We need a survey drone that takes off and lands upright and flies its lines on a wing. The customers are mapping and inspection firms that run their own small fleets and pay for every repair. They work from field edges and quarries, so count on a patch of rough grass 5 m square, no runway or launcher, and wind up to 10 m/s. I want 112 minutes (1.87 h) in the air on one charge with their usual camera, and 1 kg of payload at most, camera included. Take-off mass stays under 8.5 kg with that full load. Their chargers are for 22.2 V six-cell packs.

The camera looks straight down. It weighs 600 g, its body is 108 x 62 x 42 mm, the lens is 58 mm across and stands out 36 mm, and there is a 1/4-20 tripod socket in its base. The whole thing travels in an estate car: no packed piece longer than 1.2 m or wider than 0.5 m. One person should rig it in ten minutes without tools. It flies in drizzle and dust, so IP53, from -20 to 55 °C. When something breaks, the operator should be able to swap a wing on the spot, and a motor, servo or speed controller within an hour with hand tools.

We'll build about 1,000 a year. It's a mid-priced product: cost matters, but not at the price of a lost camera. We have the usual shop for this trade, with mills, lathes, a laser, a press brake, printers, a composites room and an assembly hall. Outside suppliers do castings, extrusions, circuit boards, springs, rubber, sheet cutting and plastic and foam mouldings.

**Design reasoning**

Places are in mm: X aft from the wing's leading edge, Y outboard, Z up from the ground.

## Two flights, one pack

I plan for 7.1 kg with the camera and 7.5 kg with 1 kg of payload. Cruise is 19 m/s, well above the wind. With a lift-to-drag ratio of 9 and a 60% drive, 7.1 x 9.81 x 19 / 9 / 0.6 = 245 W; electronics add about 15 W. 260 W for 1.87 h is 486 Wh. Two minutes of hover at about 1.2 kW add 40 Wh, and with a 15% reserve that makes 526 / 0.85 = 619 Wh. So the pack is 28 Ah (622 Wh), of dense cells that keep it to 2.48 kg.

Load cases:
- Hover at 7.5 kg: 18.4 N per rotor.
- 3 g in flight: 105 N of lift per metre of span.
- One lift rotor at full throttle: 40 N at most, an estimate still to be tested.

## Layout

| Question | Chosen | Loses |
|---|---|---|
| Lift and cruise | Four fixed lift rotors, one cruise propeller | Tilting rotors: a hover propeller of 5 inch pitch needs 9,000 rpm just to keep up with 19 m/s, and each tilt joint is one more repair |
| Cruise propeller | In the nose | Pusher behind the hull: the tail would hang on the rear arms, which then couldn't fold |
| Ground clearance | Blades parked level | Legs of about 150 mm: drag and bulk. Folding blades: they hang down in a vertical landing |
| Packing | Lift arms fold along the wing | Rigid arms: each wing packs 827 wide |
| Skin | Moulded bead foam | Laid-up composite: hours of hand work per aircraft, and dear to replace |

The 1.2 m limit caps the span at about 2.4 m. I take 2.1 m: each wing, with the spar that plugs into the hull, is then 1,047 long, which leaves room for padding. The area is about 0.58 m², so the lift coefficient at 7.5 kg is 73.6 / (0.58 x 221) = 0.57, well short of stall. Booms at Y 421 leave 27 mm between the lift discs (radius 190.5) and the cruise disc (radius 203). The rotors centre on X 87.5, 30% of the root chord, where the aircraft should balance.

A 1 kg payload takes the balance about 6.6 mm aft. Moving one 19 mm trim block from ahead of the pack to behind it would bring back 19 x 2.48 / 7.5 = 6.3 mm, but all three are drawn behind it already, so the pack's place for each load must be worked out.

## Keeping the nose propeller out of the grass

The axis is 79 high, so the tip circle runs 124 below ground. A magnetic encoder on the firewall reads a magnet in the motor's hub. The speed controller turns the propeller level and holds it there. Two pins, 14 apart, set the blades' angle to the motor. Parked, the lowest blade edge is 79 - 17 x cos 30° = 64 above ground; the blades touch from about 21° off level. Holding against a 10 m/s wind takes an estimated 0.04 N m of the motor's 0.6. The autopilot lands only on a "parked" report.

## Wings that pull off

Carbon tubes carry the bending: 12 x 10 at X 72 and 10 x 8 at X 170, sliding into cross tubes in the hull. At the root, 105 x 0.917² / 2 = 44 N m. The two tubes have 527 + 290 = 817 mm⁴, so the front one sees 44,000 x 6 / 817 = 323 MPa, roughly half of what roll-wrapped carbon bears. But lift acts near X 73: if the foam passes none to the rear tube, the front one sees 44,000 x 6 / 527 = 501 MPa, so the wing needs a load test. An 8 mm tube continues to Y 960.

Eight push-button latches hold the wings, tail and tailplanes. Connectors mate as the parts slide home.

## Arms that fold

Milled fittings abut in flight. A 4 mm pin lies on one side and a sprung hook on the other. A front rotor's 40 N at 277 mm makes 11 N m. Over the 12 mm from the block's edge to its middle that is 920 N, about half of it on the hook.

The pin lies 16.5 off the tube's axis, so a fold draws 16.5 x π/2 = 26 mm of cable. A loop in the wing holds 36.

## Torque, axis by axis

| Axis | Needs (estimate) | Has |
|---|---|---|
| Lift rotor | 0.41 N m: 230 W at 5,300 rpm | 0.45 rated, 0.8 peak; little to spare, so its heat in the hover is to be tested |
| Cruise propeller | 0.45 N m: 210 W at 4,500 rpm | 0.6 rated, 1.75 peak |
| Aileron | 221 Pa x 0.0193 m² x 0.056 m x 0.3 = 0.07 N m | 0.2 rated at the servo |
| Elevator, rudder | 0.03 N m | 0.2 rated |

The motors drive directly, on their own ball bearings. The servos bring their own gears.

## Making a thousand a year

| Pieces | Material | Process and what it asks |
|---|---|---|
| Hull, tail, wings, covers, hatches, control surfaces | Bead foam | Moulded; hull and tail in halves, wing hollows open downward, walls of 6 and 4 |
| Joint ribs, rings, latch cases, servo trays, hatch bridge | ASA | Injection moulded; thin even walls, draft |
| Boom saddles, nose mount, aileron and rudder horns, drive studs | PA6-GF30 | Injection moulded, for stiffness |
| Latch slides, hatch bolts | Acetal | Injection moulded; they slide |
| Fold fittings, catches, motor housings | 6061-T6 | Milled, anodised; the housing cools its controller |
| Motor plate, housing lids | 5052-H32 | Laser-cut, anodised |
| Bulkheads, tray, floor, camera cradle | 3 mm plywood | Laser-cut, painted; glued into grooves and slots |
| Side panels, hatch sill, board roof | Polycarbonate sheet | Die-cut |
| Gaskets, coaming, cushions | Foam sheet | Die-cut |
| Latch pins, hanging eyes, springs | Stainless 304 | Turned, laser-cut and coiled |
| Power board | FR4 | Made as a circuit board, varnished |

Tubes, motors, propellers, servos, controllers, connectors and avionics are bought.

## Current and cable

The motors' peaks add up to 4 x 39 + 79 = 235 A. The anti-spark plug stands 300 A at peak. Each lift motor has its own pair of leads and of 40 A contacts at the wing root. Its loom runs through the boom and the fold to a bush that takes any pull off the plugs.

## Assembly and service

Bulkheads, tray, camera cradle and avionics go into one hull half, and the other half closes over them. Cross tubes, ribs and the nose drive follow. Each wing gets its boom, harness and spars before the covers go on, then its aileron and arms.

The nose motor comes out forward on its plate. Every servo has a plug under a screwed lid. Each lift controller sits under its motor behind four screws.

## Check against the brief

| Target | Verdict |
|---|---|
| 112 minutes | Not shown yet: after two minutes of hover and with a 15% reserve, the 28 Ah pack leaves (622 x 0.85 - 40) / 260 = 1.88 h. Ordinary cells give 22 Ah in the same 2.48 kg, which would leave about 1.44 h, and a bigger pack would cost mass and hover power, so the cells are denser, at 250 Wh/kg. Such cells cost more, and their fit in the tray, their 235 A peak, their output in the cold and the 260 W, for which 28 Ah has nothing to spare, must be tested before release |
| 1 kg payload, under 8.5 kg | Met on paper: 7.5 kg; thrust to be tested |
| 22.2 V chargers | Met: 6 x 3.7 V |
| Camera | Met: it stands on two cheeks 74 apart, with the lens between them |
| No lost camera | Open: if one of four lift rotors fails in the hover, the aircraft can fall. The model has no parachute or spare rotor; one must be added |
| Packed 1.2 x 0.5 m | Met: wing 1.05 x 0.41 with the arms folded and their blades turned in line with them, hull 0.92 x 0.41 with the propeller level |
| Ten-minute rigging, no tools | To be tested, latch feel above all |
| 5 m patch, 10 m/s wind | To be tested |
| IP53 | To be tested. The loom's entry to each motor housing is gripped but not sealed; if it leaks, it needs a gland |
| -20 to 55 °C | To be tested; a cold pack gives less than 112 minutes need, so a way to warm it must be worked out |
| Wing swapped on the spot | Met: two buttons. A new right wing brings its own airspeed sensor, to be calibrated before use |
| Motor, servo or controller within an hour | To be tested. Two of a lift motor's four screws lie behind its controller, so that comes off its pad first, and the lid's sealant is renewed. The cruise controller and its vent cover are glued in, and need a fixing that comes apart |
| Mid price | Not costed; due before release |

Two more points stay open. The propeller has no mechanical brake, so if the encoder or controller fails, a forced landing may cost a propeller. Spars are bonded in, so a broken spar means a new wing. The buyer must be asked to bear these repairs; otherwise a brake and removable spars are needed.

design.py (build123d, millimetres) builds the pieces and their assembly, and ends with product, the parts list, where each made piece names the folder of its shop programs. Its other words: bodies: what moves as one, the first standing still; joins: how the copies of a body hold; joints: a tree, each at 0 in the pose drawn; stops: copies that meet at the end of a range; loops: pins that close a linkage; springs: their two ends; cables: drawn only; order: each copy with the way it comes from, and how far; show: about six seconds of the product at work; yearly: how many are made in a year; spec: the ratings, loads, sizes and flows of such a product; drives: what moves each axis; tools: tool points with their payload; balances: it walks, flies, swims or balances. Part 1 of 5:

FILE: design.py
import math
from bisect import bisect
from functools import cache
from itertools import accumulate

from build123d import *


# Aircraft coordinates: X aft from the wing's leading edge, Y to the right, Z up from the ground.
AIRCRAFT = Rot(0, 0, -90)
RIGHT, LEFT = 1, -1
SIDES = (RIGHT, LEFT)
DRAFT, FOAM_DRAFT = 1, 1.5
PLAY = 0.3  # round hatches and covers

# Hull rows: X, half width, keel, crown, height of the widest line, fullness below and above it (2 is an ellipse)
HULL = [(-265, 35, 44, 114, 79, 2, 2), (-245, 49, 33, 127, 80, 2.3, 2.2), (-210, 65, 23, 142, 81, 2.7, 2.4), (-155, 79, 15, 154, 84, 3.2, 2.6),
        (-95, 86, 12, 161, 86, 3.8, 2.8), (-20, 87.5, 10, 165, 88, 4.2, 3), (60, 87.5, 10, 166, 88, 4.2, 3.1), (160, 87, 10, 165, 88, 4.2, 3.1),
        (280, 83, 12, 162, 88, 3.9, 3.1), (365, 76, 17, 156, 89, 3.5, 3.1), (465, 66, 25, 149, 89, 3.2, 3), (607, 51, 37, 140, 89, 3, 2.8),
        (680, 44, 45, 135, 89, 2.8, 2.6), (800, 37, 57, 126, 89, 2.6, 2.6), (875, 34, 65, 119, 89, 2.6, 2.6), (908, 26, 71, 111, 88, 2.4, 2.4),
        (922, 15, 78, 99, 88, 2.1, 2.1), (926, 6, 84, 92, 88, 2, 2)]
NOSE_X, NOSE_Z, TAIL_END = HULL[0][0], HULL[0][4], HULL[-1][0]
FOAM_WALL, SKIN = 6, 4  # of the hull and of the wings
ROOM_FROM, ROOM_TO, ROOM_TOP = -243, 484, 137
REAR_BAY, TAIL_BAYS = (497, 587), [(626, 726), (746, 790), (810, 842)]  # between foam frames
SEAM_PEGS = [(-76, 12), (51, 11.5), (293, 13), (490.5, 38), (593.5, 129)]
TAIL_PEGS = [(736, 92), (800, 108), (790, 150), (790, 355)]
FIN_CELLS = [[(666, 140), (724, 140), (724, 262), (712, 262)], [(741, 212), (810, 212), (810, 344), (741, 344)]]
FIN_VENTS = [[(688, 120), (692, 120), (692, 144), (688, 144)], [(816, 108), (820, 108), (802, 217), (798, 217)]]  # let the cells breathe at altitude
SKID = [(-115, 22), (-82, 5), (160, 5), (180, 13), (180, 22)]
HEEL = [(252, 16), (266, 5), (304, 5), (335, 20), (335, 23), (252, 23)]
SKID_HALF, HEEL_HALF, CUSHION_THICK = 63, 27, 5
SUMPS, SUMP_FLOOR = [(-68, 43, 56), (68, 153, 39)], 12  # from, to and half width of the skid's drained hollows
NOSE_DRAIN_X, NOSE_DRAIN_D = -206, 6  # lets rain out of the cruise motor's bay, at its lowest point ahead of the firewall
BELLY_CUSHION, HEEL_CUSHION, CUSHION_R, CUSHION_X, CUSHION_Y, HEEL_X = (240, 20), (34, 48), 8, 39, 52, 285

# Panel rows: place along the span, X of the leading and trailing edge, their heights, thickness, camber, thickness of the trailing edge
ROOT_Y, RIB_DEEP, RIB_WEB, RIB_WALL, TONGUE = 133, 12, 2, 1.5, 3
ROOT_FOIL = (0, 293, 129, 114, 31, 10, 3)
WING = [(ROOT_Y + RIB_DEEP, *ROOT_FOIL), (300, *ROOT_FOIL), (421, 0, 290, 129, 114, 31, 10, 3), (572, 0, 281, 127.5, 113, 30, 9.5, 3),
        (917, 0, 262, 125, 111, 27, 8.5, 3), (965, 3, 258, 125, 113, 25, 8, 3), (1000, 15, 254, 127, 119, 21, 6.5, 3),
        (1025, 38, 251, 130, 125, 15, 4.5, 3), (1042, 85, 249, 134, 130, 8, 2, 3), (1050, 165, 248, 136, 133, 4, 0.5, 3)]
WING_FAIRING = [(46, -45, 370, 124, 112, 74, 2, 14), (70, -34, 345, 124, 113, 66, 3, 10), (85, -17, 314, 126, 114, 49, 5.5, 6),
                (97, -5, 300, 128, 114, 37, 8.5, 4), (110, -1, 294, 129, 114, 32.5, 10, 3), (ROOT_Y - RIB_DEEP, *ROOT_FOIL)]
TAIL_ROOT_Y, TAIL_RIB_DEEP, TAIL_Z = 52, 10, 86
TAIL_FOIL = (726, 921, TAIL_Z, TAIL_Z, 22, 0, 3)
TAILPLANE = [(TAIL_ROOT_Y + TAIL_RIB_DEEP, *TAIL_FOIL), (170, 745, 920, TAIL_Z, TAIL_Z, 19, 0, 3), (287, 765, 918, TAIL_Z, TAIL_Z, 16, 0, 3),
             (311, 776, 917, TAIL_Z, TAIL_Z, 13, 0, 3), (321, 796, 916, TAIL_Z, TAIL_Z, 9, 0, 3), (325, 835, 914, TAIL_Z, TAIL_Z, 4, 0, 3)]
TAIL_FAIRING = [(10, 690, 917, TAIL_Z, TAIL_Z, 46, 0, 8), (30, 712, 919, TAIL_Z, TAIL_Z, 33, 0, 5), (TAIL_ROOT_Y - TAIL_RIB_DEEP, *TAIL_FOIL)]
FIN = [(106, 622, 881, 0, 0, 52, 0, 8), (128, 638, 884, 0, 0, 36, 0, 6), (142, 654, 885, 0, 0, 27, 0, 4), (160, 668, 884, 0, 0, 23, 0, 3),
       (185, 677, 882, 0, 0, 22, 0, 3), (260, 697, 876, 0, 0, 20, 0, 3), (350, 720, 869, 0, 0, 16, 0, 6.2), (374, 729, 867, 0, 0, 14, 0, 6.2),
       (385, 749, 866, 0, 0, 11, 0, 6.2), (389, 795, 865, 0, 0, 8, 0, 6.2)]
RUDDER = [(120, 660, 887, 0, 0, 23, 0, 3), FIN[4], FIN[5], (352, 720, 869, 0, 0, 16, 0, 3)]
FIN_FRAME = Plane(origin=(0, 0, 0), x_dir=(1, 0, 0), z_dir=(0, -1, 0))  # a panel's span points up

# Hatches and covers
BRIDGE_FROM, BRIDGE_TO, BRIDGE_HALF, BRIDGE_SEAT, BRIDGE_WALL, SWITCH_D = 16, 60, 65, 149, 2, 12
BRIDGE_X = (BRIDGE_FROM + BRIDGE_TO) / 2
BRIDGE_SCREWS, BRIDGE_SCREW_Z, CLEAT, CLEAT_PILOT = (30, 118), 153.4, (36, 8, 6), 1.6
HATCH_FROM, HATCH_SILL, HATCH_STEP = -208, 121, 149
HATCH_TO, HATCH_LEDGE = 360, 143
PAYLOAD_HATCH = [(BRIDGE_TO, 72), (200, 69), (335, 55), (HATCH_TO, 40)]  # X and half width
OPENING = [(-196, 49), (-120, 56), (250, 58), (335, 44), (346, 30)]
REAR_HATCH, REAR_LEDGE, REAR_RIM, COMPASS_Z = [(435, 38), (520, 34)], 137, 6, 124  # the tape holds its rear end
HATCH_TONGUE = 3  # a foam lip that hooks under the rim
# Rain in the payload hatch's seam runs along a sill, outside a coaming, to two drain slits in each flank; a strip laps the battery hatch's seam from inside
SILL_THICK, GUTTER, COAMING, SILL_TAB, DRAINS = 0.5, 5.5, (4, 3), (82, 74.8), [(215, 67.5), (325, 56)]
HATCH_STRIP, STRIP_THICK = [(-184, 116), (-52, 116), (-35, 132), (-41, 138.5), (-55.5, 125), (-184, 125)], 2
BOLT_TRAVEL, BOLT_PLATE, BOLT_Z, BOLT_NOSE, BOLT_RAMP, BOLT_KNOB = 6, 30, 166.3, 2.4, (2.6, 3.1), 7
NOTCH_Z, NOTCH_DEEP = BOLT_Z - 1.5, 4  # where a bolt catches under the bridge
VENT_FROM, VENT_TO, VENT_LOW, VENT_HIGH, VENT_SEAT, VENT_WALL = -92, 24, 48, 102, 80, 1.5
VENT_STEP, VENT_PANEL, VENT_BORDER, VENT_TAB = (10, 6), (88, 42, 0.5), (-72, 36), (-57, -38, 23)
VENT_X, VENT_Z = (VENT_FROM + VENT_TO) / 2, (VENT_LOW + VENT_HIGH) / 2
CONTROLLER_SEAT = 66
PORT, PORT_PLUG = (374, 107), (68, 72)
PUCK_X, PUCK_Z, PUCK_D, PUCK_FOOT, PUCK_SEAM, PUCK_HIGH = 119, 163.5, 56, 42, 8.5, 16.5
TAPE = 0.4
BAND_FROM, BAND_TO, BAND_HALF = 513, 531, 48
PATCH = [(42, 83), (120, 84), (120, 89), (150, 89), (150, 82), (190, 82), (190, 91), (235, 93), (235, 108), (170, 108), (170, 120), (160, 120),
         (160, 107), (130, 106), (130, 101), (102, 101), (102, 120), (88, 120), (88, 100), (42, 100)]

# Frame inside the fuselage
PLY, PANEL_THICK, PANEL_R, GROOVE = 3, 1, 3, 2
BAY_FROM, BAY_TO, BAY_HALF, BAY_FLOOR, FLOOR_HALF = 61, 281, 75, 21, 44
BULKHEAD_TOP, PANEL_LOW, PANEL_HIGH = 140, 46, 120
PANEL_WINDOWS = [(x, 81, 94, 52, 14) for x in (119, 223)]
FIREWALL_X, FIREWALL_TOP, AIR_WINDOW, AIR_Z, MESH_THICK = -199, 120.5, (72, 9), 111, 0.4
TRAY, TRAY_Z = [(FIREWALL_X, 48.5), (-168, 59), (-100, 74), (-20, 78), (BAY_FROM - PLY, 78)], 40
SHELF_TO, SHELF_Z, SHELF_HALF, SHELF_END_HALF = 404, 62, 75.5, 66
# Pack and three trim blocks fill the tray from firewall to bulkhead. Each block that is moved ahead of the pack takes the balance aft by 2% of the chord:
BATTERY, TRIM_BLOCK, STRAPS = (200, 91, 64), (19, 44, 24), (-118, -24)
BATTERY_X = FIREWALL_X + BATTERY[0] / 2
STRAP_WIDE, STRAP_THICK = 20, 1.5
CAMERA, LENS_D, LENS_LONG, CAMERA_Z = (62, 108, 42), 58, 36, 54
CAMERA_X, SOCKET_Z = 212, CAMERA_Z + CAMERA[2] / 2
CRADLE_X, CRADLE_HALF, CRADLE_TOP, TENON, CRADLE_FEET = CAMERA_X + CAMERA[0] / 2, 37, 88, 14, (CAMERA_X - 22, CAMERA_X + 38)
BOOT, BOOT_BORE = 72, LENS_D - 2
CLIPS, CLIP, CLIP_Z = (196, 256), 12, 113.5
BOARD, BOARD_HOLES, BOARD_Z, BOARD_SPACER = (108, 60, 2), (100, 52), 95, 4
ROOF, ROOF_X, ROOF_Z = (42, 110), 70, 127.5
AUTOPILOT_SOCKETS = (12, 17)
AUTOPILOT_X, REGULATOR_X, RADIO_X, RADIO_Y = 322, 387, 328, 46
AERIAL, AERIAL_Y, AERIAL_Z, COMPASS, COMPASS_X = (79, 10, 1), 35, 82, (24, 30, 8), 490.5

# Tubes and joints: X, Z, diameter of the spar, its outer end
SPARS = [(72, 136, 12, 660), (170, 132.5, 10, 480)]
OUTER_SPAR, OUTER_SPAR_FROM = (SPARS[0][0], 126, 8, 960), 560  # bonded under the front spar's last 100 mm
# Spars and cross tubes are bonded in mating jigs, which set their pitch; the ribs' holes leave room for that, and the rear ones are slots.
SPAR_FROM, SLIP, SPAR_PLAY, SPAR_RUN = 3, 0.1, 0.2, (0, 1)
WIRE_X, WIRE_WIDE, WIRE_TOP, PLUG_Z = 120, 12, 138, 133.5
TAIL_SPAR = (800, TAIL_Z, 8, 240)
TAIL_JOINT, RING_DEEP, LATCH_PAD = 607, 9, (24, 2.2, 5)  # the pad round each button: its height, how far it stands proud, and how far it runs past the rim
TAIL_TUBE_Z, TAIL_TUBE_D, TAIL_SOCKET_FROM, TAIL_TUBE_FROM, TAIL_TUBE_TO, TAIL_PLUG_Z = 112, 14, 489, 492, 742, 68
TAIL_PEG_X, TAIL_PEG, TAIL_PEG_RUN = 745, (4, 12), 0.6  # with the spar it holds a tailplane's incidence to 0.2 degrees
FIN_SPAR_X, FIN_SPAR_D, FIN_SPAR_TO = 733, 6, 310
WING_LATCHES, TAIL_LATCH_X, EYES = (51, 191), 780, (84.5, 241)
LATCH_BELOW, LATCH_TRAVEL, BUTTON_HIGH = 10, 1.6, 14.5
PIN_D, PIN_NECK, PIN_HEAD, SLIDE_THICK, SLIDE_WIDE = 4, 2.2, 7, 2.5, 9
EYE_BELOW, EYE_PITCH, EYE_WIDE, EYE_THICK = 7.5, 12, 7, 2
WEB, LEDGE = 4, 4
# Plans of the covers under each wing and tailplane; the ribs between the cells that they close
INNER_COVER = [(11, 146), (250, 146), (250, 410.8), (11, 410.8)]
OUTER_COVER = [(11, 431.2), (250, 431.2), (250, 562), (199, 562), (194, 1004), (32, 1004), (11, 930)]
TAIL_COVER = [(738, 64), (856, 64), (856, 284), (776, 284)]
INNER_RIBS, OUTER_RIBS = (150, 277, 403), (439, 558, 652, 716, 850, 1000)
CELL_VENTS = [(x, y) for x in (45, 100, 160) for y in (605, 783, 915)]  # drain the outer cells and let them breathe at altitude
WING_GATES, TAIL_GATES = (154, 159.5), (825, 815)  # X of the gates on the two ribs of a joint
RING_GATES = {-1: 85, 1: 93}  # their heights on the front and the rear ring
SUB_SEAT = 3.2  # D-sub flanges lie 6.4 apart when mated
WING_SUB, TAIL_SUB = (47, 38.4), (25, 16.4)  # hole pitch and shell length of the 9W4 (shell B) and nine-pin (shell E) D-sub
POWER_CONTACTS = (-15.2, -8.4, 8.4, 15.2)
# A foam gasket lies round each D-sub in a recess of both ribs: it is squeezed by 40%, and by 23% at the end of the latches' play
GASKET_THICK, GASKET_SEAT, GASKET_RIM, GASKET_HIGH, GASKET_R = 3, 0.9, 5.5, 18, 4

# Booms, folds and lift motors
BOOM_Y, BOOM_Z, TUBE, TUBE_WALL = 421, 117, 20, 1
FOLD_X, ROTOR_X = {-1: -17, 1: 309}, {-1: -294, 1: 469}
ARMS = [(end, side) for end in (-1, 1) for side in SIDES]
SADDLE_X, SADDLE_LONG, SADDLE_WALL, SADDLE_BOLT_Z, SPACER_D = (SPARS[0][0], SPARS[1][0], 216), 22, 2.5, 112, 5
SADDLE_SUNK = 3  # the middle saddle, on the rear spar, ends under the skin
BLOCK, BLOCK_LONG, SPIGOT, SPIGOT_R, SPIGOT_LONG, WIRE_BORE = 24, 12, 17.9, 2, 30, 14
SPIGOT_BORE, SPIGOT_BORE_DEEP = 16, 9
ARM_BLOCK, SLEEVE_END, ARM_SEAT = 18, 32, 10
PIVOT_Y, PIVOT_D, KNUCKLE_R, LUG, RELIEF_R = 16.5, 4, 4, 12, 2.6
CATCH_AT, CATCH_THICK, CATCH_SWING, CATCH_SPRING_X, CATCH_POCKET = (5, -15.5), 8, 10, 14.5, 5.2
TOOTH_Y, HOOK_DEEP, HOOK_PLAY, PIN_BORE = -16.6, 1.6, 0.15, 4.03  # the hook pulls in line with its pin, so that no load opens it
BOOM_RIVET_X, ARM_RIVET_X, RIVET_HOLE = (-20, -29), 25, 3.1
# Each arm's leads are a sleeved loom. It slides in nylon liners, which pass the rivets' tails, and leaves the boom by an edged window
LOOM_D, LOOM_R, LINER_D, LINER_LONG, LINER_DROP, BOOM_WINDOW, EDGING = 7.2, 22, 9, 30, 2.5, (60, 14), (1, 0.7)
HOUSING, HOUSING_R, HOUSING_TOP, HOUSING_LOW, HOUSING_WALL, HOUSING_ROOF = (64, 42), 7.5, 12, -12, 1.5, 2
HOUSING_CORNER, HOUSING_EDGE = 8, 0.8
COLLAR_END, TUBE_STOP, EAR_WIDE, EAR_LOW, SLIT = 60, 33.5, 13, -16.5, 2.6
CLAMP_X, CLAMP_Z, CROSS_SLITS, CROSS_SLIT = (42, 55), -13, (36, 48.5), 2
LID_THICK, LID_SCREWS, LID_HOLE, LID_THREAD, LEAD_X, LEAD_HOLE, SHAFT_RELIEF = 0.5, [(-28, 17), (23.5, 18)], 2.4, 6.5, 18.5, 9, (10, 1)
GRIP_HOLE, GRIP_PANEL, GRIP_ROOM, GRIP_HEAD, GRIP_LONG = (12.7, 11.4), 2.4, 16, (15.7, 6.6), 16.5  # of a strain relief bush for a 7.2 mm cord
# The controller lies under the housing's roof, and its sockets in a row under it, in reach with the lid off
CONTROLLER, CONTROLLER_X, THERMAL_PAD, SOCKET_ROW, SOCKET_DEEP = (34, 24, 10), -11, (30, 11, 2), (-12, -7), 9
SUPPLY_Y, BUS_Y, BULLET_Y, BULLET_PITCH, PLUG_LONG, PLUG_GRIP = -10.6, -0.4, 10.2, 5.6, 7, 0.04
BULLET_SLIT = 0.4
XT60, XT60_NOSE, XT60_PITCH, XT60_PIN = (15.5, 8, 12), (13.5, 6, 7.5), 7.2, 3.5
LIFT_D, LIFT_HIGH, LIFT_HOLES, LIFT_HUB, PROP_SCREWS = 48, 24, 25, 4, 12
LIFT_ANGLES = (2, 3, 17, 0)
# Blade rows: radius, chord, pitch angle, thickness, how far the leading edge lies ahead of the axis
LIFT_BLADE = [(8, 15, 0, 3.4, 7.5), (24, 17, 6, 3, 8), (42, 31, 18, 3, 11), (64, 38, 17.5, 2.8, 13), (100, 33, 11.5, 2.3, 12), (150, 23, 7.7, 1.7, 9),
              (182, 16, 6.3, 1.2, 7), (190.5, 8, 6, 1, 2)]

# Cruise drive
MOUNT_X, MOUNT_D, MOUNT_WALL, MOUNT_DEEP, MOUNT_FLANGE, MOUNT_BOSS = -259, 66, 2, 10, 72, 7.4
MOTOR_PLATE, MOTOR_PLATE_THICK, RIM_SCREWS, INSERT = 65, 2, 58, (4, 4)
PHASE_Y, PHASE_HALF, PHASE_WINDOW_Y = -34, 7.2, -51  # the motor's leads
CRUISE_D, CRUISE_LONG, CRUISE_HOLES, CRUISE_SEAT, CRUISE_HUB, CRUISE_ANGLE = 50, 46, 30, 17, 12, 15
CRUISE_BLADE = [(8, 15, 20, 9, 7.5), (24, 20, 42, 8, 10), (50, 29, 43, 5.5, 14), (85, 33, 30, 4, 16), (130, 28, 20.5, 3, 13), (175, 18, 15.5, 2, 8),
                (196, 11, 14, 1.4, 3), (203, 5, 13.5, 1, -1)]
# A blade is longer than the axis is high, so the controller parks the propeller level for take-off and landing.
# An encoder on the firewall reads a magnet in the bell's hub, and two drive pins clock the blades to the bell
CRUISE_PARK = CRUISE_ANGLE
DRIVE_PIN, DRIVE_PIN_PITCH, DRIVE_PIN_PLAY = (2.5, 5), 14, 0.1
MAGNET, MAGNET_SUNK, MAGNET_PLAY = (10, 2.5), 2, 0.1
ENCODER, ENCODER_PILOT, ENCODER_FLAT, ENCODER_PLAY = (22, 8), (16, 2), 6.5, 0.2  # the pilot ends 1 mm short of the pack
ENCODER_LEAD_D, ENCODER_LEAD_Z, ENCODER_LEAD_HOLE, ENCODER_PLUG, ENCODER_PLUG_IN = 1.8, 64.5, 7, (5, 4, 7), 4

# Control surfaces
AILERON_ENDS, AILERON_HORN, AILERON_HINGES = ((219, 573, 124.8), (212, 917, 121.3)), 698, (616, 743, 870)
ELEVATOR_X, ELEVATOR_FROM, ELEVATOR_TO, ELEVATOR_HINGES = 874, 66, 264, (95, 168, 241)
RUDDER_X, RUDDER_FROM, RUDDER_TO, RUDDER_HORN, RUDDER_HINGES = 833, 125, 347, 197, (150, 238, 326)
HINGE_GAP, LEAF, LEAF_WIDE = 1, 13, 10
PLATE, PLATE_THICK, HORN_STACK, HORN_EYE = (20, 28), 1.5, 9, (-7, 21)
ROD_LONG, SERVO_ARM, BALL_OFFSET = 66, 16, 3.5
SERVO, SERVO_AXIS, SERVO_EARS, SERVO_EAR_Z, SERVO_HIGH, SPLINE_D = (28.5, 13, 26), 6.75, 39.5, 19, 31.1, 5.9
ARM_THICK, ARM_WEB = 2, 1.2  # the web lies between the shaft's end and the screw's head
ARM_MIDDLE = SERVO_HIGH + ARM_WEB - ARM_THICK / 2
SERVO_TRAY, SERVO_TRAY_WALL, SERVO_TRAY_Y, SERVO_LID_SCREWS = (45, 44), 1.5, -16.9, (35.6, -24)
SERVO_PLUG, SERVO_PLUG_Y, TRAY_NOTCH_X = (11, 4.2, 10), -34.6, 17.5
ELEVATOR_SERVO_Y, STUD_D, STUD_PILOT, STUD_ARM, STUD_FLOOR = 1, 8.4, 7.3, 3, 1.5
STUD_PEG, STUD_PEG_X, STUD_PLAY, STUD_FLOAT = (4, 2.4), 32, 0.1, 0.6  # the peg leaves the elevator 0.2 degrees of play; the pilot floats, so that the hinges alone place it
# The elevators' servos lie in a well that opens to the belly
ELEVATOR_SERVO_X, WELL_LID, WELL_SCREWS, WELL_PLUG = ELEVATOR_X - SERVO_AXIS, 78, 34, (829, 8)
WELL, SPLINE_SLOT = [(814, 15), (845.5, 23.8), (852.4, 27.4), (882.2, 27.4), (889, 23.8)], (3.3, 32.5)
PITOT_Y, PITOT_Z = 673, 126
STATIC_X, STATIC_Y, STATIC_D, STATIC_HOSE = 222, 540, 6, 3  # under the wing's rear, where the pressure hardly changes with the angle of attack


def rect(u0, u1, v0, v1):
    return [(u0, v0), (u1, v0), (u1, v1), (u0, v1)]


def both_sides(points, grow=0.0):
    """A plan outline from its stations and half widths."""
    return [(x, half + grow) for x, half in points] + [(x, -half - grow) for x, half in reversed(points)]


def box(x0, x1, y0, y1, z0, z1):
    return Solid.make_box(abs(x1 - x0), abs(y1 - y0), abs(z1 - z0), Plane((min(x0, x1), min(y0, y1), min(z0, z1))))


def rod(start, end, d, end_d=None):
    """A cylinder, or a cone, between two points."""
    way = Vector(end) - Vector(start)
    plane = Plane(origin=start, z_dir=way)
    return Solid.make_cone(d / 2, end_d / 2, way.length, plane) if end_d else Solid.make_cylinder(d / 2, way.length, plane)


def prism(axis, points, start, end, draft=0.0, radius=0.0):
    """An outline, given in the two other coordinates, drawn along an axis; it narrows toward its end by the draft."""
    def spot(u, v, w=start):
        return Vector({"X": (w, u, v), "Y": (u, w, v), "Z": (u, v, w)}[axis])
    plane = Plane(origin=spot(0, 0), z_dir=spot(0, 0, end) - spot(0, 0))
    flat = [tuple(plane.to_local_coords(spot(*p)))[:2] for p in points]
    turning = sum(a[0] * b[1] - a[1] * b[0] for a, b in zip(flat, flat[1:] + flat[:1]))
    with BuildPart() as solid:
        with BuildSketch(plane) as sketch:
            Polygon(*(flat if turning > 0 else flat[::-1]), align=None)
            if radius:
                fillet(sketch.vertices(), radius)
        extrude(amount=abs(end - start), taper=draft)
    return solid.part.solid()


def well(floor, size, way, depth=26):
    """A drafted pocket over a slanted floor, open along Z."""
    low = [(floor * Pos(x, y)).position for x, y in rect(-size[0] / 2, size[0] / 2, -size[1] / 2, size[1] / 2)]
    lean = depth * math.tan(math.radians(FOAM_DRAFT))
    high = [p + Vector(x, y, way * depth) for p, (x, y) in zip(low, rect(-lean, lean, -lean, lean))]
    return Solid.make_loft([Wire.make_polygon(low), Wire.make_polygon(high)], ruled=True)


def handed(shape, side):
    """The shape as drawn for the right side, or its mirror image for the left."""
    return shape if side == RIGHT else shape.mirror(Plane.XZ)


def carved(skin, tools):
    """A body less its rooms and pockets."""
    with BuildPart() as body:
        add(skin)
        for tool in tools:
            add(tool, mode=Mode.SUBTRACT)
    return body.part


def eased(rows, count):
    """Rows at even steps, on curves that pass through the given ones and never overshoot them."""
    steps = [math.hypot(b[0] - a[0], max(abs(v - u) for u, v in zip(a[1:5], b[1:5]))) ** 0.7 for a, b in zip(rows, rows[1:])]
    rates = [[(v - u) / h for u, v in zip(a, b)] for a, b, h in zip(rows, rows[1:], steps)]
    slopes = [rates[0], *([2 * p * q / (p + q) if p * q > 0 else 0 for p, q in zip(a, b)] for a, b in zip(rates, rates[1:])), rates[-1]]
    out = []
    for i in range(count):
        s, k = i * sum(steps) / (count - 1), 0
        while k < len(steps) - 1 and s > steps[k]:
            s, k = s - steps[k], k + 1
        t, h = s / steps[k], steps[k]
        out.append(tuple((1 + 2 * t) * (1 - t) ** 2 * a + t * (1 - t) ** 2 * h * p + t * t * (3 - 2 * t) * b + t * t * (t - 1) * h * q
                         for a, b, p, q in zip(rows[k], rows[k + 1], slopes[k], slopes[k + 1])))
    return out


def row_at(rows, place):
    """The row at any place along a table."""
    fine = eased(rows, 300)
    k = min(max(bisect([r[0] for r in fine], place), 1), len(fine) - 1)
    t = (place - fine[k - 1][0]) / (fine[k][0] - fine[k - 1][0])
    return tuple(a + (b - a) * t for a, b in zip(fine[k - 1], fine[k]))


def hull_points(row, grow=0.0, count=14):
    """Points of the hull's right flank from keel to crown; both lean in from the seam by the draft."""
    x, half, keel, crown, mid, low, top = row
    fine = []
    for k in range(401):
        turn = math.pi * (k / 400 - 0.5)
        power, high = (2 / low, keel - grow - mid) if k < 200 else (2 / top, crown + grow - mid)
        y = (half + grow) * abs(math.cos(turn)) ** power if 0 < k < 400 else 0
        fine.append(Vector(x, y, mid + (high - math.copysign(y * math.tan(math.radians(FOAM_DRAFT)), high)) * abs(math.sin(turn)) ** power))
    run = [0, *accumulate((b - a).length for a, b in zip(fine, fine[1:]))]
    spots = [(bisect(run, s := run[-1] * k / count) - 1, s) for k in range(1, count)]
    return [fine[0], *(fine[i] + (fine[i + 1] - fine[i]) * ((s - run[i]) / (run[i + 1] - run[i])) for i, s in spots), fine[-1]]


def hull_section(row, grow=0.0, whole=False):
    """The hull's outline at one row: its right half, or all of it."""
    points = hull_points(row, grow)
    step, lean = (points[1] - points[0]).length, math.tan(math.radians(FOAM_DRAFT))
    ways = [Vector(0, 1, lean) * step, Vector(0, -1, lean) * step]
    flank = Edge.make_spline(points, ways, parameters=list(range(len(points))), scale=False)
    return Wire([flank, flank.mirror(Plane.XZ) if whole else Edge.make_line(points[-1], points[0])])


@cache
def hull(start, end, grow=0.0, whole=False, count=24):
    """The hull between two stations, grown or shrunk by a wall."""
    rows = [row_at(HULL, start), *(r for r in HULL if start + 12 < r[0] < end - 3), row_at(HULL, end)]
    spots = [r[0] for r in eased(rows, count)]
    return Solid.make_loft([hull_section(row_at(HULL, x), grow, whole) for x in spots])


def foil_height(row, x, face):
    """Height of a section's upper (1) or lower (-1) face, or of its camber line (0), at X."""
    _, lead, trail, lead_z, trail_z, thick, camber, edge = row
    t = min(max((x - lead) / (trail - lead), 0), 1)
    half = 5 * (thick - 0.3 * edge) * (0.2969 * t ** 0.5 - 0.126 * t - 0.3516 * t ** 2 + 0.2843 * t ** 3 - 0.1036 * t ** 4) + edge * t / 2
    return lead_z + (trail_z - lead_z) * t + camber * 4 * t * (1 - t) * (1.1 - 0.2 * t) + face * half


def foil_section(row, grow=0.0, least=2.5):
    """An aerofoil across Y, grown or shrunk by a wall; a shrunk one ends where it gets thin."""
    y, lead, trail = row[:3]
    end = trail + max(grow, 0)
    while foil_height(row, end, 1) - foil_height(row, end, -1) + 2 * grow < least:
        end -= 1
    points = []
    for k in range(-12, 13):
        share = 1 - math.cos(k * math.pi / 24)
        x = lead + (end - lead) * share
        blunt = math.sqrt(1 - (1 - min(share * 10, 1)) ** 2)
        points.append(Vector(x - grow * (1 - share) ** 6, y, foil_height(row, x, math.copysign(1, k)) + math.copysign(blunt, k) * grow))
    return Wire([Edge.make_spline(points, parameters=list(range(25))), Edge.make_line(points[-1], points[0])])


def panel(rows, count):
    return Solid.make_loft([foil_section(r) for r in eased(rows, count)])


def root_height(x, face, foil=ROOT_FOIL):
    return foil_height((0, *foil), x, face)


def root_band(foil, y0, grow0, y1, grow1, least=2.5):
    return Solid.make_loft([foil_section((y0, *foil), grow0, least), foil_section((y1, *foil), grow1, least)], ruled=True)


def ring_band(x0, grow0, x1, grow1, whole=True):
    row = row_at(HULL, TAIL_JOINT)[1:]
    return Solid.make_loft([hull_section((x0, *row), grow0, whole), hull_section((x1, *row), grow1, whole)], ruled=True)


def frame(origin, x_dir, z_dir):
    return Location(Plane(origin=origin, x_dir=x_dir, z_dir=z_dir))


def latch_frame(origin, button, inward):
    """On the pin's axis at the mating face: Y toward the button, Z into the rib that holds the slide."""
    return frame(origin, Vector(button).cross(Vector(inward)), inward)


class Surface:
    """A hinged control surface. Its frame lies on the hinge line: X aft, Z toward the horn; way * Y runs from root to tip."""

    def __init__(self, place, way, ends, hinges, bevels, apex=0, slope=0, horn=None, servo_z=0):
        self.place, self.way, self.ends, self.bevels, self.apex = place, way, ends, bevels, apex
        self.hinges = [Pos(0, way * s, 0) * Rot(0, -slope, 0) for s in hinges]
        if horn:
            self.horn = Pos(horn[0], 0, horn[1]) * Rot(0, -horn[2], 0)
            eye = (self.horn * Pos(HORN_EYE[0], 0, HORN_EYE[1])).position
            tip = Vector(eye.X - math.sqrt(ROD_LONG ** 2 - (servo_z + SERVO_ARM - eye.Z) ** 2), 0, servo_z + SERVO_ARM)
            self.tray = frame((tip.X - SERVO_AXIS, 0, servo_z), (way, 0, 0), (0, 0, 1))
            self.servo = frame((tip.X, -way * ARM_MIDDLE, servo_z), (1, 0, 0), (0, way, 0))
            self.arm = frame((tip.X, -way * ARM_MIDDLE, servo_z), (0, 0, 1), (0, way, 0))
            self.links = [frame(a + Vector(0, way * BALL_OFFSET, 0), b - a, (0, way, 0)) for a, b in ((tip, eye), (eye, tip))]

    def gap(self):
        """What the fixed panel leaves free."""
        nose = -HINGE_GAP - 30 * math.tan(math.radians(3))
        outline = [(-HINGE_GAP, self.apex), (nose, self.apex + 30), (90, self.apex + 30), (90, self.apex - 30), (nose, self.apex - 30)]
        return self.place * prism("Y", outline, self.way * (self.ends[0] - HINGE_GAP), self.way * (self.ends[1] + HINGE_GAP))

    def blank(self):
        """The surface's room, with its bevelled nose."""
        near, far = (HINGE_GAP + 30 * math.tan(math.radians(b)) for b in self.bevels)
        return self.place * prism("Y", [(HINGE_GAP, 0), (near, 30), (85, 30), (85, -30), (far, -30)], *(self.way * s for s in self.ends))

    def hinge_pockets(self):
        """A pocket for both leaves, a notch for the knuckle and two glue holes at each hinge."""
        return [self.place * tool for h in self.hinges for tool in (
            well(h * Pos(0, 0, -0.5), (2 * LEAF + 1, LEAF_WIDE + 0.4), 1),
            well(Pos(0, h.position.Y, -9), (4.4, 7), 1, 10),
            *(rod((x, h.position.Y + 0.1, -9), (x, h.position.Y + 0.1, 4), 2.4) for x in (-9, 9)))]

    def horn_seats(self):
        """The horn's seat with the hole for its boss; the backing plate's seat."""
        middle = (self.horn * Pos(0, 0, HORN_STACK / 2)).position
        return ([self.place * well(self.horn * Pos(-4, 0, HORN_STACK - PLATE_THICK), (PLATE[0] + 8.4, 16.4), 1),
                 self.place * rod(middle + Vector(0, 0, 6), middle - Vector(0, 0, 6), 7.4, 6.6)],
                self.place * well(self.horn * Pos(0, 0, PLATE_THICK), (PLATE[0] + 0.6, PLATE[1] + 0.4), -1))

    def tray_pocket(self):
        return self.place * well(Pos(self.tray.position + Vector(0, self.way * SERVO_TRAY_Y, -8)), SERVO_TRAY, 1)

    def in_tray(self, forward, y):
        """A point at half the tray's depth."""
        return (self.place * self.tray * Pos(-self.way * forward, y, 0)).position


def aileron_surface(side):
    inner, outer = (Vector(x, side * y, z) for x, y, z in AILERON_ENDS)
    along = (inner - outer).normalized() * side
    aft = Vector(0, 0, 1).cross(along).normalized()
    origin = inner + (outer - inner) * ((AILERON_HORN - abs(inner.Y)) / abs(outer.Y - inner.Y))
    return Surface(frame(origin, aft, aft.cross(along)), -side, [end[1] - AILERON_HORN for end in AILERON_ENDS],
                   [y - AILERON_HORN for y in AILERON_HINGES], (20, 3), apex=2.7, slope=12, horn=(17, -0.9, 12.5), servo_z=-0.3)


AILERONS = {side: aileron_surface(side) for side in SIDES}
ELEVATORS = {side: Surface(frame((ELEVATOR_X, 0, TAIL_Z), (1, 0, 0), (0, 0, -1)), -side, (ELEVATOR_FROM, ELEVATOR_TO), ELEVATOR_HINGES, (14, 14)) for side in SIDES}
RUDDER_SURFACE = Surface(frame((RUDDER_X, 0, RUDDER_HORN), (1, 0, 0), (0, 1, 0)), -1, (RUDDER_FROM - RUDDER_HORN, RUDDER_TO - RUDDER_HORN),
                         [z - RUDDER_HORN for z in RUDDER_HINGES], (14, 14), horn=(15.5, -5.2, 6.5), servo_z=2.4)
LINKED = [AILERONS[RIGHT], AILERONS[LEFT], RUDDER_SURFACE]
SURFACES = [*LINKED, ELEVATORS[RIGHT], ELEVATORS[LEFT]]


# Fuselage
@cache
def wing_fairing():
    return panel(WING_FAIRING, 10)


def bulkhead_outline(x, top=BULKHEAD_TOP):
    """The right half of a bulkhead, from keel to top; its edge lies in a groove of the foam."""
    points = [(round(p.Y, 1), round(p.Z, 1)) for p in hull_points(row_at(HULL, x), GROOVE - FOAM_WALL, 24)]
    low = [p for p in points if p[1] < top - 3]
    return low + [(low[-1][0] - 3, top), (0, top)]


BULKHEADS = [(FIREWALL_X - PLY / 2, FIREWALL_TOP), (BAY_FROM - PLY / 2, BULKHEAD_TOP), (BAY_TO + PLY / 2, BULKHEAD_TOP), (REAR_BAY[0] + PLY / 2, COMPASS_Z)]


def battery_hatch_sill(gap=0.0):
    """All that lies over the right half of the battery hatch's stepped sill."""
    return prism("Y", [(HATCH_FROM + gap, HATCH_SILL), (-54 - gap, HATCH_SILL), (-24 - gap, HATCH_STEP), (BRIDGE_FROM - gap, HATCH_STEP),
                       (BRIDGE_FROM - gap - 1, 185), (HATCH_FROM + gap + 2, 185)], 0, 100, 0.8)


def battery_hatch_room(gap=0.0):
    """The hatch narrows to the bridge's width, so that its edge doesn't run out thin."""
    plan = [(HATCH_FROM - 5, 95), (-48, 95), (-23, BRIDGE_HALF + PLAY), (BRIDGE_FROM + 5, BRIDGE_HALF + PLAY)]
    return battery_hatch_sill(gap) & prism("Z", both_sides(plan, -gap), 110, 190)


def payload_hatch_plan(inset):
    return both_sides([(x + inset * ((x == BRIDGE_TO) - (x == HATCH_TO)), half) for x, half in PAYLOAD_HATCH], -inset)


def rear_hatch_plan(inset):
    (front, front_half), (back, back_half) = REAR_HATCH
    return both_sides([(front + inset, front_half), (back - inset, back_half)], -inset)


def vent_outline(grow):
    """Its front end is stepped in."""
    front, step, half = VENT_FROM - grow, VENT_FROM + VENT_STEP[0] - grow, (VENT_HIGH - VENT_LOW) / 2 + grow
    return [(x, VENT_Z + z) for x, z in both_sides([(front, half - VENT_STEP[1]), (step, half - VENT_STEP[1]), (step, half), (VENT_TO + grow, half)])]


def vent_room(gap=0.0):
    return prism("Y", vent_outline(gap), VENT_SEAT, 95, -FOAM_DRAFT if gap > 0 else DRAFT, 1.5)


def port_hole():
    return rod((PORT[0], 56, PORT[1]), (PORT[0], 80, PORT[1]), 7, 6.2)


@cache
def fuselage_skin(side):
    """All that the outer tool forms."""
    rim = ROOT_Y - RIB_DEEP
    with BuildPart() as skin:
        add(hull(NOSE_X, TAIL_JOINT - RING_DEEP))
        add(wing_fairing())
        add(root_band(ROOT_FOIL, rim - 1, -1.1, rim + TONGUE, -1.25, 3))
        add(ring_band(TAIL_JOINT - RING_DEEP - 1, -0.7, TAIL_JOINT - RING_DEEP + 2.5, -0.9, False))
        add(prism("Y", SKID, 0, SKID_HALF, 0.6, 2))
        add(prism("Y", HEEL, 0, HEEL_HALF, 0.6))
        add(root_band(ROOT_FOIL, rim + TONGUE + 1, -5, 88, -6, 4), mode=Mode.SUBTRACT)  # hollow behind the root rib
        if side == LEFT:
            add(vent_room(PLAY), mode=Mode.SUBTRACT)
            add(prism("Y", rect(VENT_X - 44, VENT_X + 44, VENT_Z - 21, VENT_Z + 21), 90, CONTROLLER_SEAT, FOAM_DRAFT, 4), mode=Mode.SUBTRACT)
    return handed(skin.part, side)

@cache
def fuselage_rooms(side):
    """All that the inner tool forms: the bays, hatch openings, grooves and sockets."""
    rim = ROOT_Y - RIB_DEEP
    with BuildPart() as room:
        add(hull(ROOM_FROM, ROOM_TO, -FOAM_WALL, count=18))
        add(prism("Y", rect(-30, HATCH_TO + 11, ROOM_TOP, 190), 100, -1, FOAM_DRAFT / 2), mode=Mode.SUBTRACT)
        add(box(-260, HATCH_FROM + 10, -1, 100, HATCH_SILL + 7.3, 190), mode=Mode.SUBTRACT)
        add(box(BAY_FROM, BAY_TO, BAY_HALF + PANEL_THICK, 100, 0, 190), mode=Mode.SUBTRACT)
        if side == LEFT:
            add(prism("Y", rect(VENT_X - 63, VENT_X + 63, VENT_Z - 32, VENT_Z + 32), 90, CONTROLLER_SEAT - 6, FOAM_DRAFT, 8), mode=Mode.SUBTRACT)
    ledge = box(REAR_HATCH[0][0] - REAR_RIM, REAR_HATCH[1][0] + REAR_RIM, -1, 100, REAR_LEDGE - 5, 190)
    ears = [prism("Y", rect(x - d / 2 - 6.5, x + d / 2 + 5.5, PANEL_HIGH - 5, max(z + d / 2 + 5.4, HATCH_LEDGE + 1.2)), 0, BAY_HALF + PANEL_THICK, 0.6, 1.5) for x, z, d, _ in SPARS]
    rooms = [
        room.part - ledge, hull(*REAR_BAY, -FOAM_WALL, count=5) - ledge, battery_hatch_room(), prism("Z", payload_hatch_plan(0), HATCH_LEDGE, 180, 0, 6),
        *(prism("Y", rect(x - 1.2, x + 1.2, HATCH_LEDGE + 0.2, HATCH_LEDGE + 12), y - 2, y + 14, DRAFT) for x, y in DRAINS),
        prism("Z", both_sides(OPENING), 104, 180),
        prism("Z", rear_hatch_plan(0), REAR_LEDGE, 170, 0, 8), prism("Z", rear_hatch_plan(REAR_RIM), COMPASS_Z, REAR_LEDGE + 1, 0, 4),
        box(REAR_HATCH[0][0] - HATCH_TONGUE - 1, REAR_HATCH[0][0] + 8, 0, 15.2, REAR_LEDGE, REAR_LEDGE + 5.3),
        *(prism("Y", rect(x0, x1, SUMP_FLOOR, 30), 0, half, FOAM_DRAFT, 3) for x0, x1, half in SUMPS),
        *(prism("Y", rect(x1 - 14, x1 - 6, 0, SUMP_FLOOR + 1), 0, 0.5) for _, x1, _ in SUMPS),
        rod((NOSE_DRAIN_X, 0, 0), (NOSE_DRAIN_X, 0, TRAY_Z), NOSE_DRAIN_D),
        box(BRIDGE_FROM - 4, BRIDGE_TO + PLAY, 0, BRIDGE_HALF + PLAY, BRIDGE_SEAT, 180),
        box(BRIDGE_X - CLEAT[0] / 2 - PLAY, BRIDGE_X + CLEAT[0] / 2 + PLAY, 0, (BRIDGE_SCREWS[1] + CLEAT[1]) / 2, BRIDGE_SEAT - CLEAT[2], BRIDGE_SEAT + 1),
        box(HATCH_FROM - HATCH_TONGUE - 2, HATCH_FROM + 14, 0, 15.2, HATCH_SILL - 6, HATCH_SILL + 7.3),
        box(HATCH_TO - 16, HATCH_TO + HATCH_TONGUE + 2, 0, 20.2, HATCH_LEDGE, HATCH_LEDGE + 5.3),
        rod((NOSE_X - 1, 0, NOSE_Z), (ROOM_FROM + 6, 0, NOSE_Z), MOUNT_D + 0.1),
        rod((MOUNT_X + MOUNT_DEEP - MOUNT_WALL - 0.1, 0, NOSE_Z), (MOUNT_X + MOUNT_DEEP + 0.1, 0, NOSE_Z), MOUNT_FLANGE + 0.1),
        *(prism("X", bulkhead_outline(x, top), x - PLY / 2, x + PLY / 2) for x, top in BULKHEADS),
        prism("X", [(0, BAY_FLOOR - PLY), (FLOOR_HALF, BAY_FLOOR - PLY), (FLOOR_HALF, BAY_FLOOR + 1), (BAY_HALF + PANEL_THICK, PANEL_LOW - 2),
                    (BAY_HALF + PANEL_THICK, PANEL_HIGH + 1), (0, PANEL_HIGH + 3)], BAY_FROM, BAY_TO),
        prism("Z", both_sides(TRAY), TRAY_Z - PLY, TRAY_Z),
        prism("Z", both_sides([(BAY_TO + PLY, SHELF_HALF), (SHELF_TO, SHELF_END_HALF)]), SHELF_Z - PLY, SHELF_Z),
        *ears, *(prism("Y", rect(x - w / 2, x + w / 2, z - h / 2 + 3, z + h / 2 - 3), BAY_HALF - 1, BAY_HALF + 3.5, 3, r) for x, z, w, h, r in PANEL_WINDOWS),
        *(rod((x, 0, z), (x, ROOT_Y, z), d + 2.1) for x, z, d, _ in SPARS),
        prism("Y", rect(WIRE_X - 23.5, WIRE_X + 23.5, PLUG_Z - 9, PLUG_Z + 8), 50, ROOT_Y - 6, FOAM_DRAFT, 4),
        prism("Y", rect(WIRE_X - 24, WIRE_X + 24, PLUG_Z - 5, HATCH_LEDGE + 1), 50, BAY_HALF, FOAM_DRAFT),
        rod((CAMERA_X, 0, 0), (CAMERA_X, 0, BAY_FLOOR + 2), LENS_D + 4),
        rod((TAIL_SOCKET_FROM, 0, TAIL_TUBE_Z), (TAIL_JOINT, 0, TAIL_TUBE_Z), TAIL_TUBE_D + 2.1),
        prism("Y", rect(ROOM_TO - 5, TAIL_JOINT, TAIL_PLUG_Z - 14, TAIL_TUBE_Z - 14), 0, 26, FOAM_DRAFT)]
    if side == LEFT:
        rooms += [rod((x, -1, z), (x, 5.5, z), 6.6, 5.6) for x, z in SEAM_PEGS]
        rooms += [port_hole(), prism("Y", rect(MOUNT_X + 4, ROOM_FROM + 8, NOSE_Z - PHASE_HALF - 1, NOSE_Z + PHASE_HALF + 1), 0, 2.6 - PHASE_Y, FOAM_DRAFT)]
        rooms += [prism("Y", rect(VENT_X + s * 32, VENT_X + s * 68, VENT_Z - 12, VENT_Z + 12), 50, VENT_SEAT - 4, FOAM_DRAFT, 3) for s in SIDES]
    return [handed(r, side) for r in rooms]


def pegs(places):
    return [rod((x, 1, z), (x, -5, z), 6.5, 5.6) for x, z in places]


def make_right_fuselage_half():
    with BuildPart() as half:
        add(carved(fuselage_skin(RIGHT), fuselage_rooms(RIGHT)))
        add(pegs(SEAM_PEGS))
    return half.part


def make_left_fuselage_half():
    return carved(fuselage_skin(LEFT), fuselage_rooms(LEFT))


@cache
def whole_hull():
    return hull(NOSE_X, TAIL_JOINT - RING_DEEP, whole=True)


BOLTS = [frame((BRIDGE_FROM, 0, BOLT_Z), (-1, 0, 0), (0, 0, 1)), frame((BRIDGE_TO, 0, BOLT_Z), (1, 0, 0), (0, 0, 1))]


def bolt_pockets(place):
    return [place * well(Pos(BOLT_PLATE / 2 - 2, 0, -1.5), (BOLT_PLATE + 4.2, BOLT_PLATE + 0.2), 1, 8),
            place * well(Pos(BOLT_PLATE / 2 - 3, 0, -5.5), (BOLT_PLATE + 2.4, 11.6), 1, 8)]


@cache
def battery_hatch_skin():
    room = battery_hatch_room(PLAY)
    with BuildPart() as skin:
        add(whole_hull())
        add(room.fuse(room.mirror(Plane.XZ)), mode=Mode.INTERSECT)
        add(prism("Z", rect(HATCH_FROM - HATCH_TONGUE, HATCH_FROM + 8, -15, 15), HATCH_SILL + 0.3, HATCH_SILL + 7, 3, 3))
        add(bolt_pockets(BOLTS[0]), mode=Mode.SUBTRACT)
    return skin.part


def battery_hatch_rooms():
    with BuildPart() as room:
        add(hull(-200, -10, -FOAM_WALL, True, 8))
        add(prism("Z", rect(-192, -20, -90, 90), HATCH_SILL - 4, 170, 5), mode=Mode.INTERSECT)
    return [room.part]


def make_battery_hatch():
    return carved(battery_hatch_skin(), battery_hatch_rooms())


@cache
def payload_hatch_skin():
    room = prism("Z", payload_hatch_plan(PLAY), HATCH_LEDGE + SILL_THICK, 180, 1, 6)
    with BuildPart() as hatch:
        add(whole_hull())
        add([handed(wing_fairing(), side) for side in SIDES])
        add(room, mode=Mode.INTERSECT)
        add(prism("Z", rect(HATCH_TO - 8, HATCH_TO + HATCH_TONGUE, -20, 20), HATCH_LEDGE + SILL_THICK, HATCH_LEDGE + 5, 3, 3))
        add(bolt_pockets(BOLTS[1]), mode=Mode.SUBTRACT)
        add(rod((PUCK_X, 0, PUCK_Z), (PUCK_X, 0, 175), PUCK_FOOT + 0.2, PUCK_D + 9), mode=Mode.SUBTRACT)
    return hatch.part


def payload_hatch_rooms():
    with BuildPart() as room:
        add(hull(90, 360, -FOAM_WALL, True, 8))
        add(prism("Z", both_sides([(98, 62), (200, 60), (330, 46), (350, 34)]), HATCH_LEDGE - 4, 170, 5), mode=Mode.INTERSECT)
    return [room.part, prism("Z", rect(67, 106, -44, 44), HATCH_LEDGE - 4, 153.5, 5, 4), rod((PUCK_X, 0, HATCH_LEDGE), (PUCK_X, 0, PUCK_Z + 1), 9.5, 8),
            prism("Z", payload_hatch_plan(GUTTER - 1), HATCH_LEDGE, HATCH_LEDGE + SILL_THICK + COAMING[1] + 0.5, 5, 6)]


def make_payload_hatch():
    return carved(payload_hatch_skin(), payload_hatch_rooms())


@cache
def rear_hatch_skin():
    front = REAR_HATCH[0][0]
    with BuildPart() as hatch:
        add(whole_hull())
        add(prism("Z", rear_hatch_plan(PLAY), REAR_LEDGE, 170, 1, 8), mode=Mode.INTERSECT)
        add(prism("Z", rect(front - HATCH_TONGUE, front + 8, -15, 15), REAR_LEDGE, REAR_LEDGE + 5, 3, 3))
    return hatch.part


def rear_hatch_rooms():
    return [prism("Z", rear_hatch_plan(REAR_RIM + 3), REAR_LEDGE - 1, 160, 5, 6) & (Pos(0, 0, 1 - FOAM_WALL) * whole_hull())]


def make_rear_hatch():
    return carved(rear_hatch_skin(), rear_hatch_rooms())


def make_trim_block():
    return prism("Z", rect(-TRIM_BLOCK[0] / 2, TRIM_BLOCK[0] / 2, -TRIM_BLOCK[1] / 2, TRIM_BLOCK[1] / 2), 0, TRIM_BLOCK[2], 1, 3)


# Tail cone with the fin
@cache
def fin_loft():
    return FIN_FRAME * panel(FIN, 26)


@cache
def tail_skin(side):
    rim, start = TAIL_ROOT_Y - TAIL_RIB_DEEP, TAIL_JOINT + RING_DEEP
    with BuildPart() as skin:
        add(fin_loft())
        add(box(500, 1000, 0, -60, 0, 500), mode=Mode.SUBTRACT)
        add(RUDDER_SURFACE.gap(), mode=Mode.SUBTRACT)
        add(hull(start, TAIL_END, count=20))
        add(panel(TAIL_FAIRING, 6))
        add(root_band(TAIL_FOIL, rim - 1, -1.1, rim + 2, -1.2, 3) & box(700, ELEVATOR_X - 12, 0, 60, 0, 200))
        add(ring_band(start + 2, -1.5, start - 2.5, -1.6, False))
        if side == RIGHT:
            add([RUDDER_SURFACE.tray_pocket(), *RUDDER_SURFACE.hinge_pockets()], mode=Mode.SUBTRACT)
    return handed(skin.part, side)


@cache
def tail_rooms(side):
    """Grooves and pockets in the seam."""
    spar_x, spar_z, spar_d, _ = TAIL_SPAR
    lead_x = RUDDER_SURFACE.in_tray(TRAY_NOTCH_X, 0).X
    rooms = [
        *(hull(*bay, -FOAM_WALL, count=4) for bay in TAIL_BAYS),
        *(prism("Y", plan, 0, 20, FOAM_DRAFT, 4) & (Pos(0, -SKIN, 0) * fin_loft()) for plan in FIN_CELLS),
        *(prism("Y", plan, 0, 1.5, 3) for plan in FIN_VENTS),
        rod((TAIL_JOINT, 0, TAIL_TUBE_Z), (TAIL_TUBE_TO, 0, TAIL_TUBE_Z), TAIL_TUBE_D + 0.1),
        rod((FIN_SPAR_X, 0, TAIL_TUBE_Z), (FIN_SPAR_X, 0, FIN_SPAR_TO), FIN_SPAR_D + 0.1),
        rod((spar_x, -1, spar_z), (spar_x, TAIL_ROOT_Y, spar_z), spar_d + 2.1),
        prism("Y", rect(TAIL_JOINT, 640, TAIL_PLUG_Z - 10, TAIL_TUBE_Z - 14), 0, 23, FOAM_DRAFT),
        prism("Y", [(635, 63), (760, 66), (820, 70), (820, 78), (lead_x + 4, 78), (lead_x + 4, 165), (lead_x - 4, 165), (lead_x - 4, 78), (635, 75)], 0, 5, 3),
        prism("Y", rect(835, 888, 99, 111), 0, 19, FOAM_DRAFT, 4),
        prism("Z", both_sides(WELL), 50, TAIL_Z + SERVO[1] / 2 + SERVO_TRAY_WALL),
        prism("Y", rect(ELEVATOR_X - SPLINE_SLOT[0], ELEVATOR_X + SPLINE_SLOT[0], 50, TAIL_Z), 20, SPLINE_SLOT[1]),
        rod((ELEVATOR_X, 20, TAIL_Z), (ELEVATOR_X, TAIL_ROOT_Y, TAIL_Z), STUD_D + 0.9, STUD_D + 0.2),
        prism("Y", rect(TAIL_JOINT, TAIL_JOINT + RING_DEEP + 0.5, RING_LATCH_Z - 4, RING_LATCH_Z + 4), 0, RING_LATCH_Y + 3.5, DRAFT)]
    if side == RIGHT:
        return rooms
    rooms += [rod((x, -1, z), (x, 3.5, z), 6.6, 5.9) for x, z in TAIL_PEGS]
    return [handed(r, side) for r in rooms] + [RUDDER_SURFACE.tray_pocket(), *RUDDER_SURFACE.hinge_pockets()]


def tail_pegs():
    return [rod((x, 1, z), (x, -3, z), 6.5, 5.9) for x, z in TAIL_PEGS]


def make_right_tail_half():
    with BuildPart() as half:
        add(carved(tail_skin(RIGHT), tail_rooms(RIGHT)))
        add(tail_pegs())
    return half.part


def make_left_tail_half():
    return carved(tail_skin(LEFT), tail_rooms(LEFT))


WELL_SPOTS = [(ELEVATOR_SERVO_X + s * WELL_SCREWS / 2, 0) for s in SIDES]


def belly_cover_skin():
    with BuildPart() as cover:
        add(hull(TAIL_JOINT + RING_DEEP, TAIL_END, whole=True, count=20))
        add(prism("Z", both_sides(WELL, -PLAY), WELL_LID, 50, FOAM_DRAFT, 3), mode=Mode.INTERSECT)
    return cover.part


def belly_cover_rooms():
    """Let a key reach the screws of the servos' lid."""
    return [rod((x, y, WELL_LID + 1), (x, y, 55), 4.9, 4.2) for x, y in WELL_SPOTS]


def make_belly_cover():
    return carved(belly_cover_skin(), belly_cover_rooms())


RING_LATCH_Z, RING_LATCH_Y = row_at(HULL, TAIL_JOINT)[4], row_at(HULL, TAIL_JOINT)[1] - LATCH_BELOW


# Wings, tailplanes and control surfaces
def spar_channel(spar, start):
    """Open from below, round on top."""
    x, z, d, end = spar
    lean = 30 * math.tan(math.radians(0.6))
    with BuildPart() as channel:
        with BuildSketch(Plane.XZ.offset(-start)):
            with BuildLine():
                Polyline((x - d / 2, z), (x - d / 2 - lean, z - 30), (x + d / 2 + lean, z - 30), (x + d / 2, z))
                ThreePointArc((x + d / 2, z), (x, z + d / 2), (x - d / 2, z))
            make_face()
        extrude(amount=start - end)
    return channel.part


@cache
def wing_loft():
    return panel(WING, 30)


@cache
def wing_skin():
    rim = ROOT_Y + RIB_DEEP
    with BuildPart() as skin:
        add(wing_loft())
        add(root_band(ROOT_FOIL, rim + 1, -1.1, rim - TONGUE, -1.25, 3))
        add(AILERONS[RIGHT].gap(), mode=Mode.SUBTRACT)
        split(bisect_by=Plane.XZ.offset(0.2 - WING[-1][0]))
    return skin.part


def cover_room(loft, plan):
    """What a cover takes out of a panel's underside."""
    with BuildPart() as room:
        add(prism("Z", plan, 60, 160, 0, 5))
        add(Pos(0, 0, -SKIN) * loft, mode=Mode.INTERSECT)
        add(Pos(0, 0, SKIN) * loft, mode=Mode.SUBTRACT)
    return room.part


def cover(loft, plan, ridges):
    """Closes a panel's cells from below; its ridges carry the spars."""
    with BuildPart() as sheet:
        add(prism("Z", plan, 60, 160, 0, 5))
        add(loft, mode=Mode.INTERSECT)
        add(Pos(0, 0, SKIN) * loft, mode=Mode.SUBTRACT)
        for (x, z, d, _), start, end in ridges:
            add(prism("Z", rect(x - WEB / 2, x + WEB / 2, start + 4, end - 4), foil_height(row_at(WING, start + 4), x, -1) + 1.2, z - d / 2, FOAM_DRAFT))
    return sheet.part


INNER_RIDGES = [(spar, INNER_COVER[0][1], INNER_COVER[-1][1]) for spar in SPARS]
OUTER_RIDGES = [(SPARS[0], OUTER_COVER[0][1], OUTER_SPAR_FROM), (SPARS[1], OUTER_COVER[0][1], SPARS[1][3]), (OUTER_SPAR, OUTER_SPAR_FROM, OUTER_SPAR[3])]


def wing_cells():
    """Hollows between the ribs and the spars' webs."""
    cells = []
    for ribs, plan in ((INNER_RIBS, INNER_COVER), (OUTER_RIBS, OUTER_COVER)):
        for start, end in zip(ribs, ribs[1:]):
            y0, y1 = start + WEB / 2 * (start > ribs[0]), end - WEB / 2 * (end < ribs[-1])
            front, back = plan[0][0] + LEDGE, plan[1][0] - LEDGE if end < plan[2][1] else plan[4][0] - LEDGE
            webs = [SPARS[0][0], SPARS[1][0] if end < plan[2][1] else WIRE_X + 10]
            spans = list(zip([front] + [x + WEB / 2 for x in webs], [x - WEB / 2 for x in webs] + [back]))
            outlines = [rect(x0, x1, y0, y1) for x0, x1 in spans[:2 if start < AILERON_HORN < end else 3]]
            if end == OUTER_RIBS[-1]:  # follows the tip's leading edge
                outlines[0][-1:] = [(plan[5][0] + LEDGE, y1), (front, plan[6][1])]
            cells += [prism("Z", outline, 110, 155, 0.6, 4) for outline in outlines]
    return [cell & (Pos(0, 0, -SKIN) * wing_loft()) for cell in cells]


def saddle_tops(x):
    """Heights of a saddle's front and rear corner."""
    return [root_height(x + s * SADDLE_LONG / 2, 1) + (-SADDLE_SUNK if x == SPARS[1][0] else 0.1) for s in (-1, 1)]


def saddle_slots(way):
    inner, outer = BOOM_Y + way * (TUBE / 2 - 0.6), BOOM_Y + way * (TUBE / 2 + SADDLE_WALL + 0.4)
    slots = [prism("Z", rect(x - SADDLE_LONG / 2 - 0.6, x + SADDLE_LONG / 2 + 0.6, inner, outer), 105, 155, 0.6) for x in SADDLE_X]
    x, (front, back) = SADDLE_X[1], saddle_tops(SADDLE_X[1])
    slots[1] &= prism("Y", [(x - 12, 100), (x + 12, 100), (x + 12, back - 0.1), (x - 12, front + 0.2)], inner - way, outer + way)
    return slots


def pitot_slot():
    return prism("Z", rect(-10, 20, PITOT_Y - 3.4, PITOT_Y + 3.4), 105, PITOT_Z + 3, 1)
